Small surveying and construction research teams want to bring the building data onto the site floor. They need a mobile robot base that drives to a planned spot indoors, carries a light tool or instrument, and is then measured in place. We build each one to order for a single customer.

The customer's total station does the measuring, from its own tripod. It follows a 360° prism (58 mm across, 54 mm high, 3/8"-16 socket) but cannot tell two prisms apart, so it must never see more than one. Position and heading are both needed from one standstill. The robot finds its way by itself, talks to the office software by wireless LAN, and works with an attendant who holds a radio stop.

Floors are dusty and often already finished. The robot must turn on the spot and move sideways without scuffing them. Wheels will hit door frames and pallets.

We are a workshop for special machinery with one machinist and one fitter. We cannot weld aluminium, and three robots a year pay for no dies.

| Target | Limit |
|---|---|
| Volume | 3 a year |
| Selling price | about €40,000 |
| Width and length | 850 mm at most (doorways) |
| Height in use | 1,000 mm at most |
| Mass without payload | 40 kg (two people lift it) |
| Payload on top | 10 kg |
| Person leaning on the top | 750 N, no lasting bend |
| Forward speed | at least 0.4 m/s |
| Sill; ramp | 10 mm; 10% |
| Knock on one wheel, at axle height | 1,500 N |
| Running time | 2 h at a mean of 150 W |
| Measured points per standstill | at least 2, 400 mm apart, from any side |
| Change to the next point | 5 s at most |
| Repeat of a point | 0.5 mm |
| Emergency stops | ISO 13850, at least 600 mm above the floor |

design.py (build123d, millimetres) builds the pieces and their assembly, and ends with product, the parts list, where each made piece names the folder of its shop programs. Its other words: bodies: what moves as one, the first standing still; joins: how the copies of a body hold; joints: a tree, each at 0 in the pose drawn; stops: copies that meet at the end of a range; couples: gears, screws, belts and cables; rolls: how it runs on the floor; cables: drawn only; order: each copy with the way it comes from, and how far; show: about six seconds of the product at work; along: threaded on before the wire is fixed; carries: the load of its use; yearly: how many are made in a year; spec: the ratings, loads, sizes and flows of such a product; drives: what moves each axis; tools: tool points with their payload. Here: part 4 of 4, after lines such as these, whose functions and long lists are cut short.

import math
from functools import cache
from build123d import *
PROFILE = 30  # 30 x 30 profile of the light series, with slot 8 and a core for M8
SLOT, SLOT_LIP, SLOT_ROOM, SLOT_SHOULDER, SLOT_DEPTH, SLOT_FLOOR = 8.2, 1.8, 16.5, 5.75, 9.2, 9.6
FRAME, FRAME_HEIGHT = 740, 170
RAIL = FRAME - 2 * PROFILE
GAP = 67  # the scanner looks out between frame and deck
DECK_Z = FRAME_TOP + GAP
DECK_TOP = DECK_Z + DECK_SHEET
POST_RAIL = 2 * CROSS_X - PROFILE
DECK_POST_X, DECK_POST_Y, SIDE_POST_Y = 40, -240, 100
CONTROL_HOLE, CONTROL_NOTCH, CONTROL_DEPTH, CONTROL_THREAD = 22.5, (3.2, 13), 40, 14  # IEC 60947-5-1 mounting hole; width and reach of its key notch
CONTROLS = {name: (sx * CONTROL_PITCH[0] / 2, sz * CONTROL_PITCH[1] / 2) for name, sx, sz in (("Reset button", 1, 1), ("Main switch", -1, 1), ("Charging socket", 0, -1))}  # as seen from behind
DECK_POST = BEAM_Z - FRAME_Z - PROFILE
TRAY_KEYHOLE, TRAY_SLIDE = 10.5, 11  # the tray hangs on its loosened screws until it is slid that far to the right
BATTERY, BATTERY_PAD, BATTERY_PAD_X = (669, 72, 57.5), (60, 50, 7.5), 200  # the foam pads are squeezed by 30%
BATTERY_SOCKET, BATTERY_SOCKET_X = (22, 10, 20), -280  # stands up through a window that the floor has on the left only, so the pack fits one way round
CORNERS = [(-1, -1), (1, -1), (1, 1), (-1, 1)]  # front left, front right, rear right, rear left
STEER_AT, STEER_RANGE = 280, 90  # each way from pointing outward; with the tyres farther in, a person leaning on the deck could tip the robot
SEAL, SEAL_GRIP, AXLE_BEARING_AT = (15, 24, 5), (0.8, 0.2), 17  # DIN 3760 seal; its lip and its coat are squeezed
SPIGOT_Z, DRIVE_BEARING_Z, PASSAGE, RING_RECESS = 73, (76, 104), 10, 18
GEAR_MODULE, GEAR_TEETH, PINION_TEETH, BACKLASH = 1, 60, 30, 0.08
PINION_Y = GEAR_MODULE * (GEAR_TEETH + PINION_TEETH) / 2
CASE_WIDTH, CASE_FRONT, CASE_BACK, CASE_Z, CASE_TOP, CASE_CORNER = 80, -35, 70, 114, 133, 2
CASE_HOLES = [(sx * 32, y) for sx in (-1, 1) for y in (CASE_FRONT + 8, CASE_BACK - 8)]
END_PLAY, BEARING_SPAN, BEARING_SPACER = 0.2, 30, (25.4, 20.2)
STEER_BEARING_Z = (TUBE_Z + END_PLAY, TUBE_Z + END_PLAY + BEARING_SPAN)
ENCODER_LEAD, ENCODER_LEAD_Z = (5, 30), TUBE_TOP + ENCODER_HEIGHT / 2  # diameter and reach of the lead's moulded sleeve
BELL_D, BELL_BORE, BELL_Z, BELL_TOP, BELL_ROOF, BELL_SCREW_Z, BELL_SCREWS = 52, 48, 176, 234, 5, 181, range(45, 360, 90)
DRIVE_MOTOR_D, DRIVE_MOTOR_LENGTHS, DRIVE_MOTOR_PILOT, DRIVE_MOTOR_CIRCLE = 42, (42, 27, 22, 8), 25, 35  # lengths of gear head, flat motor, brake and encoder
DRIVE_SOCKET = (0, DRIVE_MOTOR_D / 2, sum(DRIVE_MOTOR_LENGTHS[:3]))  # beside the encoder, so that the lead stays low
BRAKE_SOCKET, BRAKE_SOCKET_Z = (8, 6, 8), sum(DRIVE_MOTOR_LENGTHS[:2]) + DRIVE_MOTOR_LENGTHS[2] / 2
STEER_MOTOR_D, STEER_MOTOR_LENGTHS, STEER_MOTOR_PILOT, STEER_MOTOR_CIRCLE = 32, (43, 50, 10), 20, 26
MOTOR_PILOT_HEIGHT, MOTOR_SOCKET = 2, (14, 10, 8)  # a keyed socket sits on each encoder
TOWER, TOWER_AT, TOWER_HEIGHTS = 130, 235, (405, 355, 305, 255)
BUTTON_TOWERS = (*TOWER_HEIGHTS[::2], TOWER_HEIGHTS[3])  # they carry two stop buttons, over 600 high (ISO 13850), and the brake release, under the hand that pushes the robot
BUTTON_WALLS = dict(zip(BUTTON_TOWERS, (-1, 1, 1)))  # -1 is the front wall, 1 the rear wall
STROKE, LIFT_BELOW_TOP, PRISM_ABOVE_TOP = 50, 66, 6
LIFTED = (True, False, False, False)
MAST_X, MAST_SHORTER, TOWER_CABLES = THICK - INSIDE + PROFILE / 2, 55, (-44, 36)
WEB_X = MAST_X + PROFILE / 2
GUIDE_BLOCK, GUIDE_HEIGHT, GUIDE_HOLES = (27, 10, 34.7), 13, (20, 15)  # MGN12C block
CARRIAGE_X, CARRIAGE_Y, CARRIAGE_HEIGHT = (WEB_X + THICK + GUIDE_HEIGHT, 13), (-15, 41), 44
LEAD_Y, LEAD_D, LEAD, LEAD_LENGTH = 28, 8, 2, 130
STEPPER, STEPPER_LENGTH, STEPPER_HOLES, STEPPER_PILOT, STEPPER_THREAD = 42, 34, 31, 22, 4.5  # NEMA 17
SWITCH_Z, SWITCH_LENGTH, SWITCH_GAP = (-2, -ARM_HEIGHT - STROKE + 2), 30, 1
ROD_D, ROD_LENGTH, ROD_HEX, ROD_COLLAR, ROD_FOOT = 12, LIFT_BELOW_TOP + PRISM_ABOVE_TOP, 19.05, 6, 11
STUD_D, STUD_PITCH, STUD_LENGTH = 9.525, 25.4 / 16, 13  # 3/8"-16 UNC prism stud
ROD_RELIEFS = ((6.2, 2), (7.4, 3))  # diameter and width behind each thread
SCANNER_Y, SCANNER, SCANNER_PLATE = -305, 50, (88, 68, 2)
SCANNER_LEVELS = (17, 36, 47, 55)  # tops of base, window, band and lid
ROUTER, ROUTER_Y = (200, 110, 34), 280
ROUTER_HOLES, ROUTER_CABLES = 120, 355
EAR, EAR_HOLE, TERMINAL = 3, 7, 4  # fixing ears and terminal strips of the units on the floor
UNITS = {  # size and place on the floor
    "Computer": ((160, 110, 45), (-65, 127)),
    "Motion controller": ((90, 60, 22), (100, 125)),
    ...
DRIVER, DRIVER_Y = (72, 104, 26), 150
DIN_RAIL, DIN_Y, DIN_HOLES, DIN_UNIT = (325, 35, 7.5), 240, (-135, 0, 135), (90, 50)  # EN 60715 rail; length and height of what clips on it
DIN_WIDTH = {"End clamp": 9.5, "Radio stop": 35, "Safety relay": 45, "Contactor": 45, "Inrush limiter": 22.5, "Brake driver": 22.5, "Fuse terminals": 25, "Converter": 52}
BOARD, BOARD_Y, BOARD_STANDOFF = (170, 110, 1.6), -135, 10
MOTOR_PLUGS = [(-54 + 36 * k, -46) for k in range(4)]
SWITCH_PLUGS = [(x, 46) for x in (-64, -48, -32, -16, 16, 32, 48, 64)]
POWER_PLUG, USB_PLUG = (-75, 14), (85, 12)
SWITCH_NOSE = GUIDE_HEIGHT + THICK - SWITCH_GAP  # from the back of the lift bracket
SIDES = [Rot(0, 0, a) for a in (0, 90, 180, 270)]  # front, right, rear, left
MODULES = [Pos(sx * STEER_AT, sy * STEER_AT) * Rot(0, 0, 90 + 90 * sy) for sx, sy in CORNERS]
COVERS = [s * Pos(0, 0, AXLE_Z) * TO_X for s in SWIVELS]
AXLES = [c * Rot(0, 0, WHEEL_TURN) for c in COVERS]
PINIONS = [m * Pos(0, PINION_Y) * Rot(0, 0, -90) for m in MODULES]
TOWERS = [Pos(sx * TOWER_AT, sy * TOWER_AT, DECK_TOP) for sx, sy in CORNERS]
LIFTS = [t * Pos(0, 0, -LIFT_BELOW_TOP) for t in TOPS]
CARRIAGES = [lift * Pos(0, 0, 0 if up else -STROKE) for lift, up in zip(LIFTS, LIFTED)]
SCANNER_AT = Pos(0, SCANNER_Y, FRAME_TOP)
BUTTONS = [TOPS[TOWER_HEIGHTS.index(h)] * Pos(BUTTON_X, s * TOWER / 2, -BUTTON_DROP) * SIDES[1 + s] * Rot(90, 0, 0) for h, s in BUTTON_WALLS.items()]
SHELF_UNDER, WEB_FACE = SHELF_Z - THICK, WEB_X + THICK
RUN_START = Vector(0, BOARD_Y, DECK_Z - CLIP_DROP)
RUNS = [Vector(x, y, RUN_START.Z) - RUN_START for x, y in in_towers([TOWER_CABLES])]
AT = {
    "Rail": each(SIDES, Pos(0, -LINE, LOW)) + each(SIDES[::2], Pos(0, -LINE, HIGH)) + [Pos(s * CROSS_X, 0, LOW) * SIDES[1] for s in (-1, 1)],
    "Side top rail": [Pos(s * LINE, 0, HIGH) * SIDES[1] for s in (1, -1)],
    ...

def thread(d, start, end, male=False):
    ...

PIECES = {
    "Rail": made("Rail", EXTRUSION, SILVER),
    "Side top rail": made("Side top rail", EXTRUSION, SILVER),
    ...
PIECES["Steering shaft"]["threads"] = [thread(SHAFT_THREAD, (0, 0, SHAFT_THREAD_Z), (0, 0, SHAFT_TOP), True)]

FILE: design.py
PIECES["Prism rod"]["threads"] = [thread(8, (0, 0, -ROD_RELIEFS[0][1]), (0, 0, -ROD_FOOT), True), {**thread(8, (0, 0, ROD_LENGTH + ROD_RELIEFS[1][1]), (0, 0, ROD_LENGTH + STUD_LENGTH), True), "d": STUD_D, "pitch": STUD_PITCH}]
PIECES["Lift carriage"]["threads"] = [thread(8, (0, 0, 0), (0, 0, -ROD_FOOT - 2))]

FOUR = range(4)
ABOVE, BELOW = (0, 0, 1), (0, 0, -1)


def every(*names):
    return [f"{name}-{n + 1}" for name in names for n in range(len(AT[name]))]


def of(k, *names):
    """The copies that belong to corner k."""
    return [copy for name in names for copy in every(name)[k * len(AT[name]) // 4 : (k + 1) * len(AT[name]) // 4]]


def place_of(copy):
    name, _, n = copy.rpartition("-")
    return AT[name][int(n) - 1]


def point(place, x=0, y=0, z=0):
    return [round(v, 3) for v in (place * Pos(x, y, z)).position]


def way(place, x=0, y=0, z=1):
    return [round(v, 6) + 0.0 for v in (place * Pos(x, y, z)).position - place.position]


def prism_of(k):
    return of(k, "Prism base", "Prism glass") + every("Prism cap", "Small prism cap")[k : k + 1]


def cap_screws_of(k):
    return every("Prism cap screw")[2 * k - 2 : 2 * k] if k else []


BODIES, JOINTS, COUPLES, DRIVES, STOPS, JOINS = {"frame": []}, [], [], [], [], []
for k in FOUR:
    n, one = k + 1, lambda name: of(k, name)[0]
    BODIES[f"swivel {n}"] = of(k, "Steering shaft", "Steering gear", "Clutch plate", "Clutch disc spring", "Clutch washer", "Clutch circlip", "Neck screw", "Neck dowel",
                               "Steering bearing inner", "Bearing spacer", "Tab washer", "Locknut", "Steering encoder hub", "Drive bearing outer", "Drive spacer", "Bore circlip",
                               "Drive housing", "Front cover", "Rear cover", "Axle cover screw", "Axle seal", "Wheel bearing outer", "Tail bearing outer")
    BODIES[f"wheel {n}"] = of(k, "Axle", "Wheel", "Tread", "Wheel screw", "Wheel bearing inner", "Tail bearing inner", "Axle circlip", "Axle mitre gear", "Axle pin")
    BODIES[f"drive shaft {n}"] = of(k, "Drive shaft", "Drive bearing inner", "Shaft mitre gear", "Shaft pin", "Drive key", "Coupling", "Drive motor shaft")
    BODIES[f"pinion {n}"] = of(k, "Steering pinion", "Steering motor shaft", "Pinion washer", "Pinion screw, thread lock")
    BODIES[f"lift {n}"] = of(k, "Lift carriage", "Guide block", "Carriage screw", "Lead nut", "Lead nut screw", "Prism rod") + prism_of(k) + cap_screws_of(k)
    BODIES[f"lead screw {n}"] = of(k, "Lead screw")
    travel = [-STROKE, 0] if LIFTED[k] else [0, STROKE]
    # No cable crosses the steering joint, so it has no stop, and its range is the controller's.
    JOINTS += [
        {"name": f"steer {n}", "type": "hinge", "on": "frame", "moves": f"swivel {n}", "at": point(MODULES[k], z=STEER_BEARING_Z[0] + BEARING_SPAN / 2), "axis": ABOVE, "range": [-STEER_RANGE, STEER_RANGE]},
        {"name": f"wheel {n}", "type": "hinge", "on": f"swivel {n}", "moves": f"wheel {n}", "at": point(AXLES[k], z=AXLE_BEARING_AT), "axis": way(AXLES[k])},
        {"name": f"drive shaft {n}", "type": "hinge", "on": f"swivel {n}", "moves": f"drive shaft {n}", "at": point(MODULES[k], z=DRIVE_BEARING_Z[1]), "axis": ABOVE},
        {"name": f"pinion {n}", "type": "hinge", "on": "frame", "moves": f"pinion {n}", "at": point(PINIONS[k], z=CASE_TOP), "axis": ABOVE},
        {"name": f"lift {n}", "type": "slide", "on": "frame", "moves": f"lift {n}", "at": point(CARRIAGES[k], CARRIAGE_X[0] - GUIDE_HEIGHT / 2, 0, -CARRIAGE_HEIGHT / 2), "axis": ABOVE, "range": travel},
        {"name": f"lead screw {n}", "type": "hinge", "on": "frame", "moves": f"lead screw {n}", "at": point(LIFTS[k], 0, LEAD_Y, SHELF_UNDER), "axis": ABOVE},
    ]
    COUPLES += [
        {"follows": f"pinion {n}", "drive": f"steer {n}", "ratio": -GEAR_TEETH / PINION_TEETH, "between": of(k, "Steering pinion", "Steering gear")},
        {"follows": f"drive shaft {n}", "drive": f"wheel {n}", "ratio": 1, "between": of(k, "Shaft mitre gear", "Axle mitre gear")},
        {"follows": f"lead screw {n}", "drive": f"lift {n}", "ratio": -360 / LEAD, "between": of(k, "Lead screw", "Lead nut"), "unit": True},
    ]
    DRIVES += [
        {"joint": f"steer {n}", "by": of(k, "Steering motor", "Steering motor shaft"), "rated": 4, "peak": 12, "speed": 180},
        {"joint": f"wheel {n}", "by": of(k, "Drive motor", "Drive motor shaft"), "rated": 2, "peak": 3.5, "speed": 600, "brake": True, "with": f"steer {n}"},
        {"joint": f"lift {n}", "by": of(k, "Lift motor", "Lead screw"), "rated": 40, "peak": 80, "speed": 25},
    ]
    STOPS += [{"joint": f"lift {n}", "at": end, "between": [one("Lift carriage"), post]} for end, post in zip(travel[::-1], of(k, "Stop post"))]
    # The tread is urethane that is cast onto the rim
    JOINS += [[copy, one(seat), how] for name, seat, how in (
        ("Drive bearing inner", "Drive shaft", "press"), ("Wheel bearing inner", "Axle", "press"), ("Wheel bearing outer", "Front cover", "press"), ("Tail bearing inner", "Axle", "press"), ("Axle seal", "Front cover", "press"),
        ("Shaft pin", "Drive shaft", "press"), ("Axle pin", "Axle", "press"), ("Neck dowel", "Steering shaft", "press"), ("Steering pinion", "Steering motor shaft", "glue"),
        ("Drive key", "Drive shaft", "press"), ("Coupling", "Drive shaft", "clamp"), ("Coupling", "Drive motor shaft", "clamp"), ("Tread", "Wheel", "overmould"),
        ("Lid nut", "Tower lid", "press"), ("Lid ring nut", "Tower lid", "press"), ("Lift foot nut", "Lift foot", "press"),
    ) for copy in of(k, name)]
    JOINS += [[of(k, "Steering bearing outer")[1], one("Bearing housing"), "press"], *[[pin, f"Mast {TOWER_HEIGHTS[k]}-1", "press"] for pin in of(k, "Lift dowel")]]
    JOINS += [[seal, cover, "glue"] for seal, cover in zip(of(k, "Neck seal"), of(k, "Gear cover"))]
JOINS += [[copy, seat, how] for seat, how, copies in (
    ("Deck-1", "press", every("Deck nut", "Level nut", "Mast dowel")), ("Floor-1", "press", every("Unit nut", "Board nut", "Tray nut")), ("Scanner bracket-1", "press", every("Scanner nut")),
    ("Deck stiffener-1", "press", every("Stiffener nut")),
    ("Deck-1", "glue", every("Cable holder", "Deck beam")), ("Floor-1", "glue", every("Battery pad")), ("DIN rail-1", "snap", every(*DIN_WIDTH)),
) for copy in copies]


# ---------------------------------------------------------------- order of assembly
def put(copies, start=None, travel=40, **more):
    return {"put": list(copies), **({"from": list(start), "travel": travel} if start else {}), **more}


def axially(copies, travel=40, sense=1):
    """Steps that bring each copy in along its own axis; those that come from one side go together."""
    sides = {}
    for copy in copies:
        sides.setdefault(tuple(way(place_of(copy), z=sense)), []).append(copy)
    return [put(some, side, travel) for side, some in sides.items()]


def from_aside(copies, aside):
    """Screws that are brought in front of their holes from that side, then driven."""
    return [put(step["put"], path=[[45 * v for v in step["from"]], list(aside)]) for step in axially(copies)]


def into_corners(copies):
    """Brackets come in aslant, so that both tabs enter their slots."""
    return [put([copy], path=[way(place_of(copy), 6, 0, 6), [0, 0, 240]]) for copy in copies]


def group(name, *steps):
    return {"group": name, "steps": [s for step in steps for s in (step if isinstance(step, list) else [step])]}


def join_in(name, start, travel):
    return put([f"@{name}"], start, travel)


def with_nuts(member, length, *more):
    """A profile with the slot nuts that it will need, slid in from its end."""
    place, upright = place_of(member), "ail" not in member
    nuts = []
    for copy in every("Slot nut"):
        x, y, z = point(place.inverse() * place_of(copy), z=-SLOT_LIP)
        if max(abs(x if upright else z), abs(y)) < PROFILE / 2 and (0 < z < length if upright else abs(x) < length / 2):
            nuts.append(copy)
    return group(member, put([member]), put(nuts, way(place) if upright else way(place, 1, 0, 0), length + 10), *more)


def top_rail(member, side, *more):
    brackets, screws = every("Corner bracket")[8 + 2 * side : 10 + 2 * side], every("Bracket screw, thread lock")[16 + 4 * side : 20 + 4 * side]
    return [with_nuts(member, RAIL, put(brackets, BELOW), put(screws[::2], BELOW), *more), join_in(member, ABOVE, 120), *from_aside(screws[1::2], way(SIDES[side], 0, -60, 0))]


def module_steps(k):
    """The drive housing takes 15 g of lithium grease NLGI 2 before its rear cover goes on, and is refilled there; the steering gears take 5 g, and more by the grease screws.

    The clutch is greased, pressed down for its circlip, and tried with a torque wrench before the swivel goes in.
    """
    n, c = k + 1, lambda *names: of(k, *names)
    out, back = way(COVERS[k]), way(COVERS[k], z=-1)
    lower_plate, upper_plate = c("Clutch plate")
    pair = lambda name, i: [c(f"{name} bearing outer")[i], c(f"{name} bearing inner")[i]]
    return [
        group(f"front cover {n}", put(c("Front cover")), put(c("Axle seal"), back, 30), put(pair("Wheel", 0), back, 20)),
        group(f"axle {n}", put(c("Axle")), join_in(f"front cover {n}", back, 75), put(c("Axle circlip"), back, 55), put(c("Axle mitre gear"), back, 30), axially(c("Axle pin"), 20), put(pair("Tail", 0), back, 15)),
        group(f"drive shaft {n}", put(c("Drive shaft")), put(pair("Drive", 1), ABOVE, 110), put(c("Drive spacer"), BELOW, 50), put(pair("Drive", 0), BELOW, 30)),
        group(f"steering shaft {n}", put(c("Steering shaft")), join_in(f"drive shaft {n}", BELOW, 140), put(c("Bore circlip"), BELOW, 20), put(c("Shaft mitre gear"), BELOW, 20), axially(c("Shaft pin"), 20)),
        group(f"swivel {n}", put(c("Drive housing")), join_in(f"axle {n}", out, 70), put(c("Rear cover"), back, 15), axially(c("Axle cover screw"), 12), join_in(f"steering shaft {n}", ABOVE, 50),
              put(c("Neck dowel"), ABOVE, 30), put(c("Neck screw"), ABOVE, 30),
              [put([copy], ABOVE, 90) for copy in (lower_plate, *c("Steering gear"), upper_plate, *c("Clutch disc spring", "Clutch washer", "Clutch circlip"))]),
        group(f"bearing housing {n}", put(c("Bearing housing")), put(pair("Steering", 1), BELOW, 55), put(c("Bearing spacer"), BELOW, 40), put(pair("Steering", 0), BELOW, 20)),
        group(f"drive motor {n}", put(c("Motor bell")), put(c("Drive motor", "Drive motor shaft"), ABOVE, 30), put(c("Drive motor screw"), BELOW, 65)),
        group(f"wheel {n}", put(c("Wheel")), put(c("Tread"), in_place="poured")),
        *[group(cover, put([cover]), put([seal], ABOVE, 10)) for cover, seal in zip(c("Gear cover"), c("Neck seal"))],
        group(f"module {n}", put(c("Steering case")), join_in(f"bearing housing {n}", ABOVE, 20), put(c("Bearing housing screw"), BELOW),
              put(c("Steering motor", "Steering motor shaft"), ABOVE, 80), put(c("Steering motor screw"), BELOW), put(c("Steering pinion"), BELOW, 20), put(c("Pinion washer"), BELOW, 10), put(c("Pinion screw, thread lock"), BELOW, 20),
              put(c("Grease screw"), ABOVE, 10), put(c("Module spacer"), ABOVE, 20), put(c("Module plate"), ABOVE, 100), put(c("Module bolt"), ABOVE, 50),
              join_in(f"swivel {n}", BELOW, 110), put(c("Steering encoder", "Steering encoder hub"), ABOVE), put(c("Encoder screw"), ABOVE), put(c("Tab washer"), ABOVE), put(c("Locknut"), ABOVE),
              [put([f"@{cover}"], path=[[0, 0, -3], way(place_of(cover), 60, 0, 0)]) for cover in c("Gear cover")],
              [put([copy], path=[[0, 0, -15], way(MODULES[k], 3 * x, 0, 0)]) for copy, (x, _) in zip(c("Gear cover screw, thread lock"), CASE_HOLES)],
              put(c("Drive key"), out, 10), put(c("Coupling"), ABOVE),
              join_in(f"drive motor {n}", ABOVE, 70), axially(c("Bell screw"), 10),
              join_in(f"wheel {n}", out, 20), put(c("Wheel screw"), out, 20)),
        join_in(f"module {n}", BELOW, 195), put(c("Module plate screw, thread lock"), BELOW, 20),
    ]


def tower_steps(k):
    n, c, h, right, left = k + 1, lambda *names: of(k, *names), TOWER_HEIGHTS[k], (1, 0, 0), (-1, 0, 0)
    return [
        group(f"lift {n}", put(c("Lift bracket")), put(c("Limit switch"), left, 20), put(c("Switch nut"), right, 20), put(c("Lift motor", "Lead screw"), BELOW, 140), put(c("Lift motor screw, thread lock"), ABOVE, 140),
              put(c("Guide rail", "Guide block"), right, 70), put(c("Guide screw, thread lock"), left, 15),
              put(c("Lift carriage"), ABOVE, 120), put(c("Carriage screw"), right), put(c("Lead nut"), ABOVE, 80), put(c("Lead nut screw"), ABOVE, 20)),
        group(f"lift foot {n}", put(c("Lift foot")), axially(c("Lift foot nut"), 10)), join_in(f"lift foot {n}", ABOVE, 40), put(c("Mast dowel"), ABOVE, 20),
        with_nuts(f"Mast {h}-1", h - MAST_SHORTER, put(c("Lift dowel"), right, 30)), join_in(f"Mast {h}-1", ABOVE, 20), put(c("Mast screw, thread lock"), BELOW),
        join_in(f"lift {n}", right, 30), put(c("Stop post"), right, 50), put(c("Stop screw"), right, 60), put(c("Prism rod"), ABOVE, 20),
    ]


def closing_steps(k):
    n, c, h, screws = k + 1, lambda *names: of(k, *names), TOWER_HEIGHTS[k], of(k, "Tower screw, thread lock")
    feet = [copy for copy in every("Foot screw, thread lock", "Stiffener screw, thread lock") if (place_of(copy).position - TOWERS[k].position).length < TOWER]
    button = []
    if h in BUTTON_TOWERS:
        m = BUTTON_TOWERS.index(h)
        parts = [every("Stop button", "Brake release")[m], every("Stop button cap", "Brake release cap")[m]]
        side = BUTTON_WALLS[h]
        backing = [put(every("Button plate"), path=[[0, 2, 0], [TOWER, 0, 0]])] if side < 0 else []
        button = [*backing, put(parts, (0, side, 0), 50), put([every("Control nut")[len(CONTROLS) + m]], path=[[0, side * (2 - CONTROL_DEPTH), 0], [TOWER, 0, 0]])]
    return [
        put([f"Tower shell {h}-1"], ABOVE, h + 20), put(c("Foot strip"), ABOVE, 10), put(feet, ABOVE, 15),
        group(f"lid {n}", put(c("Tower lid")), axially(c("Lid nut", "Lid ring nut"), 10)), join_in(f"lid {n}", ABOVE, 100), *axially(c("Tie screw, thread lock") + screws[:2], 12),
        *button, put([f"Tower cover {h}-1"], (1, 0, 0), 20), *axially(screws[2:], 12),
        group(f"prism {n}", put(prism_of(k)), axially(cap_screws_of(k), 12)), join_in(f"prism {n}", ABOVE, 70),
        put(c("Lid ring"), ABOVE, 70), put(c("Lid ring screw"), ABOVE, 15),
    ]


LOWER_MEMBERS = {**dict.fromkeys(every("Rail")[:4] + every("Rail")[6:], RAIL), **dict.fromkeys(every("Front post"), FRAME_HEIGHT), **dict.fromkeys(every("Rear post"), FRAME_HEIGHT + GAP)}
ORDER = [
    put(every("Floor")), *axially(every("Unit nut", "Board nut", "Tray nut"), 10),
    *[step for member, length in LOWER_MEMBERS.items() for step in (with_nuts(member, length), join_in(member, ABOVE, 60))],
    with_nuts("Post rail-1", POST_RAIL, put(every("Deck post screw, thread lock"), (1, 0, 0), POST_RAIL), *[[with_nuts(post, DECK_POST), join_in(post, ABOVE, 40)] for post in every("Deck post")]),
    join_in("Post rail-1", ABOVE, 60), put(every("Floor cap screw, thread lock", "Floor screw, thread lock", "Post screw, thread lock"), BELOW, 60),
    *into_corners(every("Corner bracket")[:8] + every("Corner bracket")[16:]), *from_aside(every("Bracket screw, thread lock")[:16] + every("Bracket screw, thread lock")[32:], (0, 0, 240)),
    group("scanner bracket", put(every("Scanner bracket")), put(every("Scanner nut"), BELOW, 10)), join_in("scanner bracket", ABOVE, 120), *axially(every("Scanner bracket screw, thread lock"), 130),
    *top_rail("Rail-5", 0), *top_rail("Rail-6", 2),
    *[step for n, side in ((1, 1), (2, 3)) for step in top_rail(f"Side top rail-{n}", side, put([f"Side post screw, thread lock-{n}"], (0, 1, 0), RAIL / 2), put([f"Side post-{n}"], ABOVE))],
    *[step for k in FOUR for step in module_steps(k)],
    group("controls", put(every("Control plate")), put(every(*CONTROLS, "Reset button cap"), (0, 1, 0), 50), put(every("Control nut")[: len(CONTROLS)], (0, -1, 0), 50)),
    put(["@controls"], path=[[0, -35, 0], [0, 0, 240]]), *from_aside(every("Control plate screw, thread lock"), (0, 0, 240)),
    put(every(*UNITS, "Motor driver", "DIN rail", "Board standoff"), ABOVE, 200), put(every("Unit screw, thread lock", "DIN rail screw, thread lock"), ABOVE, 20), put(every(*DIN_WIDTH, "Lift board"), ABOVE, 200), put(every("Board screw"), ABOVE, 20),
    put(every("Scanner base", "Scanner window", "Scanner band", "Scanner lid"), ABOVE, 80), put(every("Scanner screw, thread lock"), ABOVE, 15),
    group("battery", put(every("Battery tray")), put(every("Battery"), ABOVE, 70)), put(every("Battery pad"), BELOW, 10),
    put(every("Tray screw, thread lock"), BELOW, 15), put(["@battery"], path=[[TRAY_SLIDE, 0, 0], [0, 0, -40]]),
    group("deck", put(every("Deck")), put(every("Deck nut", "Level nut", "Cable holder"), BELOW, 20), put(every("Grommet", "Router"), ABOVE, 10), put(every("Router screw, thread lock"), BELOW, 15),
          group("beam", put(every("Deck beam")), put(every("Beam sleeve"), ABOVE, 20)), join_in("beam", BELOW, 30),
          group("stiffener", put(every("Deck stiffener")), put(every("Stiffener nut"), BELOW, 20)), join_in("stiffener", BELOW, 20),
          put(every("Level flange", "Level vial"), ABOVE, 10), put(every("Level screw"), ABOVE, 15), *[tower_steps(k) for k in FOUR], *[closing_steps(k) for k in FOUR]),
    join_in("deck", ABOVE, 60), put(every("Deck washer"), ABOVE, 10), put(every("Deck screw, thread lock", "Beam screw, thread lock"), ABOVE, 40),
    *axially(every("Rear panel", "Side panel"), 20), *axially(every("Panel screw, thread lock"), 15),
]

# ---------------------------------------------------------------- cables
# Battery rail, 25.6 V, 30 A fuse: the battery's plug, the main fuse, the first contactor and the fuse terminals; minus on the fuse block's bus. 6 mm2 cores. Pulling the plug isolates everything.
# Drive rail, 25.6 V, 26.5 A at peak: through both contactors and the inrush limiter to the fuse block, on 7.5 A fuses to four motor drivers (each limited to 6 A) and the lift board (1.5 A), and on a 3 A fuse to the brakes (1 A).
# The brake chopper hangs on the fuse block's studs, behind the contactors. It takes what the motors give back when the robot is pushed or the pack is full, up to 4.4 A, and holds the rail at 29.8 V: over the charger's 29.2, and under the 30 V of the limit switches and the lift board's surge diode.
# The limiter charges the rail's 3 mF through 10 ohm, 3 A at most, before it bridges itself; the drivers are enabled after that.
# Logic rail, 12 V 5 A: a 5 A fuse terminal and the main switch feed the converter, which supplies computer, router, scanner, safety relay and radio stop. Switched off, it drops the contactors too.
# Charging, 29.2 V 6 A: from the socket through the 7.5 A fuse terminal; its minus returns by the converter's input terminal. The thin feeds have 1 mm2 cores.
# Each motor driver runs one module: a hybrid cable to the drive motor (phases 3.5 A, Hall sensors, encoder), one to the steering motor (phases 5 A at peak, for which it takes 2.5 A from the rail), and one to the steering encoder (5 V).
# The brake driver has an output and a two-core lead for each brake coil (24 V 0.25 A), and the motion controller enables it.
# Its feed runs through the safety relay's third contact, so a stop applies the brakes at once, whatever the rolling motors and the capacitors put on the drive rail.
# Brake release: the main switch feeds the 3 A fuse terminal, and that the brake driver's second input through a button that must be held. Let go, or switched off, the robot is braked. Travel ends at 23 V, which leaves the pack enough for that.
# The lift board runs four steppers (four cores each) and reads eight limit switches (three cores each). Its drivers are set to 0.3 A, at which a lift stalls at 80 N and spares a finger at the lid.
# Both stop buttons, the radio stop and the brake release's break contacts lie in series in both channels of the safety relay, whose other two contacts hold the contactor coils; the reset button restarts it.
# The motion controller's watchdog relay lies in the same loop and opens after 0.5 s without commands.
# The leads of the stop and brake release buttons have plugs in line, so that the deck lifts off with its towers.
# The scanner's warning field slows travel through that controller, and its stop field drops the safety relay by the sensor input.
# The scanner looks ahead only, so the robot travels forward at full speed; sideways, backward and on the spot it creeps at 0.1 m/s, under the eye of whoever holds the radio stop.
# Data: Ethernet from scanner and router to the computer, USB from it to the lift board and to the motion controller, which it also supplies, and CAN from there through the four drivers.
def cable(d, corners, finish="black rubber"):
    """A cable along straight runs, with bends of four diameters between them."""
    corners = [Vector(*c) for c in corners]
    runs = [(b - a).normalized() for a, b in zip(corners, corners[1:])]
    through = [(corners[0], runs[0])]
    for corner, before, after in zip(corners[1:], runs, runs[1:]):
        reach = 4 * d * math.tan(math.radians(before.get_angle(after)) / 2)
        through += [(corner - before * reach, before), (corner + after * reach, after)]
    through.append((corners[-1], runs[-1]))
    through = [t for t, last in zip(through, [None, *through]) if last is None or (t[0] - last[0]).length > 1]
    return {"d": d, "finish": finish, "through": [["frame", [round(v, 2) for v in p], [round(v, 4) for v in run]] for p, run in through]}


def arch(d, a, b, z, finish="black rubber"):
    """From one upright terminal to another, at the height z between them."""
    return cable(d, [a, (*a[:2], z), (*b[:2], z), b], finish)


def terminal(copy, x, end):
    """A place on a unit's terminal strip; end is -1 or 1 along the unit's y."""
    name = copy.rpartition("-")[0]
    length, height = DIN_UNIT if name in DIN_WIDTH else (UNITS[name][0] if name in UNITS else DRIVER)[1:]
    return point(place_of(copy), x, end * (length / 2 - 8), height + TERMINAL)


def plug(at):
    return point(AT["Lift board"][0], *at, BOARD[2])


def to_control(d, name, x, start, finish="black rubber"):
    """From an upright terminal to the back of a device on the control plate."""
    end = point(AT[name][0], x, 0, -CONTROL_DEPTH)
    return cable(d, [start, (*start[:2], end[2] + 4), (end[0], end[1] - 14, end[2]), end], finish)


def to_button(d, m, start, side, depth=10, finish="black rubber"):
    """From an upright terminal up to the towers' cables, along with them under the deck, and up the tower to the button's contacts."""
    k = TOWER_HEIGHTS.index(BUTTON_TOWERS[m])
    first, last = (RUN_START + side + along for along in (RUNS[k].normalized() * 60, RUNS[k]))
    end = point(BUTTONS[m], 0, -10, depth - CONTROL_DEPTH)
    rise = [(last.X, last.Y + y, DECK_TOP + z) for y, z in ((0, 15), (5, 60))]
    middle = TOWERS[k].position
    if end[1] > middle.Y:
        rise += [(last.X, last.Y + 5, end[2] - 60), (*end[:2], end[2] - 12)]
    else:  # to the front wall, round the mast and under the lift
        rise += [(middle.X - 12, middle.Y, DECK_TOP + 90), (*end[:2], DECK_TOP + 120)]
    return cable(d, [start, (*start[:2], 290), (first.X, first.Y, 290), first, last, *rise, end], finish)


def from_scanner(d, x, end):
    start = point(SCANNER_AT, x, SCANNER / 2, SCANNER_LEVELS[0] / 2)
    return cable(d, [start, (x, DECK_POST_Y + 60, start[2]), (*end[:2], start[2]), end])


def from_router(d, x, end):
    start, low = point(AT["Router"][0], x, ROUTER[1] / 2, ROUTER[2] * 0.6), DECK_Z - 27
    return cable(d, [start, (x, ROUTER_CABLES, start[2]), (x, ROUTER_CABLES, low), (*end[:2], low), end])


RED, GREY = "red rubber", "dark grey rubber"
BATTERY_POLES = [point(AT["Battery"][0], BATTERY_SOCKET_X + x, 0, BATTERY[2] + BATTERY_SOCKET[2]) for x in (5, -5)]
USB_PORT, USB_SOCKET = terminal("Computer-1", 60, -1), point(AT["Lift board"][0], *USB_PLUG, BOARD[2] + 5)
CABLES = [
    arch(4.5, BATTERY_POLES[0], terminal("Main fuse-1", -25, 1), 215, RED),
    arch(4.5, BATTERY_POLES[1], terminal("Fuse block-1", -50, -1), 228),
    arch(4.5, terminal("Main fuse-1", 25, 1), terminal("Contactor-1", -7, 1), 275, RED),
    arch(4.5, terminal("Contactor-1", 0, -1), terminal("Contactor-2", -8, -1), 238, RED),
    arch(4.5, terminal("Contactor-2", 0, -1), terminal("Inrush limiter-1", 5, -1), 238, RED),
    arch(4.5, terminal("Inrush limiter-1", -5, -1), terminal("Fuse block-1", -50, 1), 282, RED),
    arch(4.5, terminal("Contactor-1", -2, 1), terminal("Fuse terminals-1", 0, -1), 250, RED),
    to_control(2.5, "Main switch", 5, terminal("Fuse terminals-1", -4, 1), RED),
    to_control(2.5, "Main switch", -5, terminal("Converter-1", -15, 1), RED),
    to_control(2.5, "Charging socket", 5, terminal("Fuse terminals-1", 4, 1), RED),
    to_control(2.5, "Charging socket", -5, terminal("Converter-1", 18, 1)),
    arch(2.5, terminal("Fuse block-1", -38, 1), terminal("Converter-1", 12, 1), 276),
    arch(4, terminal("Converter-1", -18, -1), terminal("Computer-1", -60, 1), 243),
    arch(3, terminal("Converter-1", -2, -1), terminal("Radio stop-1", -8, -1), 262),
    arch(3, terminal("Converter-1", -10, -1), terminal("Safety relay-1", -14, -1), 256),
    from_scanner(4, 8, terminal("Converter-1", 8, -1)),
    from_scanner(4, -8, terminal("Computer-1", 20, -1)),
    from_router(4, 2.5, terminal("Converter-1", 18, -1)),
    from_router(4, -2.5, terminal("Computer-1", 20, 1)),
    to_button(4, 0, terminal("Safety relay-1", -19, -1), (3.3, 2.3, 3.5)),
    to_button(4, 1, terminal("Safety relay-1", 18, -1), (3.3, 2.3, -3)),
    to_control(2.5, "Main switch", 0, terminal("Fuse terminals-1", -9, 1), RED),
    to_button(2.5, 2, terminal("Fuse terminals-1", -9, -1), (4.6, 1.2, 2), 10, RED),
    to_button(2.5, 2, terminal("Brake driver-1", 5, 1), (2, 2.2, -0.3), 14, RED),
    to_button(2.5, 2, terminal("Safety relay-1", 14, -1), (3.3, 4.5, -1.5), 18),
    arch(2.5, terminal("Fuse block-1", -25, 1), terminal("Safety relay-1", 15, 1), 296, RED),
    arch(2.5, terminal("Safety relay-1", 19, 1), terminal("Brake driver-1", -8, 1), 236, RED),
    arch(2.5, terminal("Fuse block-1", -15, 1), terminal("Brake driver-1", -4, 1), 296),
    arch(5, terminal("Fuse block-1", -38, -1), terminal("Brake chopper-1", 0, 1), 240),
    arch(3, terminal("Motion controller-1", -15, 1), terminal("Brake driver-1", 0, 1), 286, GREY),
    arch(3, terminal("Motion controller-1", 0, 1), terminal("Safety relay-1", 5, -1), 268, GREY),
    from_scanner(3, 0, terminal("Motion controller-1", -30, -1)),
    from_scanner(3, -14, terminal("Safety relay-1", -7, -1)),
    to_control(3, "Reset button", 0, terminal("Safety relay-1", 10, 1)),
    arch(3, terminal("Radio stop-1", 0, 1), terminal("Safety relay-1", -10, 1), 230),
    arch(3, terminal("Safety relay-1", 10, -1), terminal("Contactor-1", -7, -1), 230),
    arch(3, terminal("Safety relay-1", 0, -1), terminal("Contactor-2", 10, -1), 247),
    arch(4, terminal("Computer-1", 60, 1), terminal("Motion controller-1", -30, 1), 230, GREY),
    cable(4, [USB_PORT, (*USB_PORT[:2], 235), (USB_SOCKET[0] + 30, USB_SOCKET[1], 235), (USB_SOCKET[0] + 30, *USB_SOCKET[1:]), USB_SOCKET], GREY),
    arch(4, terminal("Fuse block-1", -25, -1), plug(POWER_PLUG), 225),
    arch(4, terminal("Motion controller-1", 30, 1), terminal("Motor driver-3", 24, 1), 215, GREY),
    *[arch(4, terminal(f"Motor driver-{a}", x, 1), terminal(f"Motor driver-{b}", end, 1), 215, GREY) for a, x, b, end in ((3, 12, 2, 12), (2, -24, 1, 24), (1, 12, 4, 12))],
]

for k in FOUR:
    driver, module, lift = f"Motor driver-{k + 1}", MODULES[k], LIFTS[k]
    encoder, steer_top = terminal(driver, 24, -1), CASE_TOP + sum(STEER_MOTOR_LENGTHS)
    hole = lambda x, y, z, k=k: point(TOWERS[k], TOWER_CABLES[0] + x, TOWER_CABLES[1] + y, z)
    rise = lambda at, x, y, z, run=RUNS[k]: [plug(at), (*plug(at)[:2], 260), *[tuple(RUN_START + (x, y, z) + along) for along in (run.normalized() * 90, run)]]
    drive, socket = point(module, 0, DRIVE_SOCKET[1] + MOTOR_SOCKET[1] / 2, BELL_TOP + DRIVE_SOCKET[2] + MOTOR_SOCKET[2] / 2), point(lift, -STEPPER / 2 - 4, LEAD_Y + 5, SHELF_UNDER + 12 - STEPPER_LENGTH)
    brake, coil = terminal("Brake driver-1", (-2.5, 2.5, 7.5, -7.5)[k], -1), point(module, 0, (DRIVE_MOTOR_D + BRAKE_SOCKET[1]) / 2, BELL_TOP + BRAKE_SOCKET_Z)
    CABLES += [
        arch(5, terminal("Fuse block-1", (10, 40, 40, 10)[k], CORNERS[k][1]), terminal(driver, 0, 1), 250 + 6 * k),
        arch(5, point(module, 0, PINION_Y, steer_top + MOTOR_SOCKET[2]), terminal(driver, 0, -1), steer_top + 30),
        cable(6, [drive, (*terminal(driver, -24, -1)[:2], drive[2]), terminal(driver, -24, -1)]),
        cable(3, [brake, (*brake[:2], coil[2]), point(module, 0, 60, coil[2]), coil]),
        cable(3, [point(module, ENCODER_LEAD[1], 0, ENCODER_LEAD_Z), point(module, 48, 0, ENCODER_LEAD_Z), point(module, 48, 40, 215), (*encoder[:2], 215), encoder], GREY),
        cable(4, [*rise(MOTOR_PLUGS[k], 2, -3, 3), (*hole(2, -3, 0)[:2], socket[2]), socket]),
    ]
    for j, (x, y, z) in enumerate(((-3.5, -1, -0.5), (-1, 3.5, -3.2))):
        tail = point(lift, WEB_X + SWITCH_NOSE - SWITCH_LENGTH, LEAD_Y, SWITCH_Z[j])
        CABLES.append(cable(2.5, [*rise(SWITCH_PLUGS[2 * k + j], x, y, z), hole(x, y, 15), (tail[0] - 12, tail[1] + 3 * j, DECK_TOP + 45), (tail[0] - 12, tail[1] + 3 * j, tail[2]), tail], GREY))

STRAIGHT = {f"steer {k + 1}": -45 * sx * sy for k, (sx, sy) in enumerate(CORNERS)}  # all axles along x
product = {
    "name": "BIM-linked autonomous mobile robot",
    "yearly": 3,
    "pieces": PIECES,
    "bodies": BODIES,
    "joins": JOINS,
    "joints": JOINTS,
    "couples": COUPLES,
    "drives": DRIVES,
    "stops": STOPS,
    "tools": [{"on": "Deck-1", "at": [0, 0, DECK_TOP], "payload_kg": 10}],
    "carries": [{"on": ["Deck-1"], "newtons": 100}],
    # It travels any way that its wheels are steered; this is the way with all axles along x
    "rolls": {"along": [0, -1, 0], "wheels": [[f"wheel {k + 1}", f"Tread-{k + 1}"] for k in FOUR]},
    "cables": CABLES,
    "order": ORDER,
    "show": [
        {"move": {**STRAIGHT, "lift 1": -STROKE}, "seconds": 1},
        {"move": {"roll": 400}, "seconds": 1.5},
        {"move": {**{name: -angle for name, angle in STRAIGHT.items()}, "lift 2": STROKE}, "seconds": 1},
        {"move": {**dict.fromkeys(STRAIGHT, 0), "lift 2": 0, "lift 3": STROKE}, "seconds": 1},
        {"move": {"lift 3": 0, "lift 4": STROKE}, "seconds": 1},
        {"move": {"lift 4": 0, "lift 1": 0}, "seconds": 1},
    ],
    "spec": {"grams": 40000, "volts": 25.6, "watts": 150, "run_hours": 2},
}
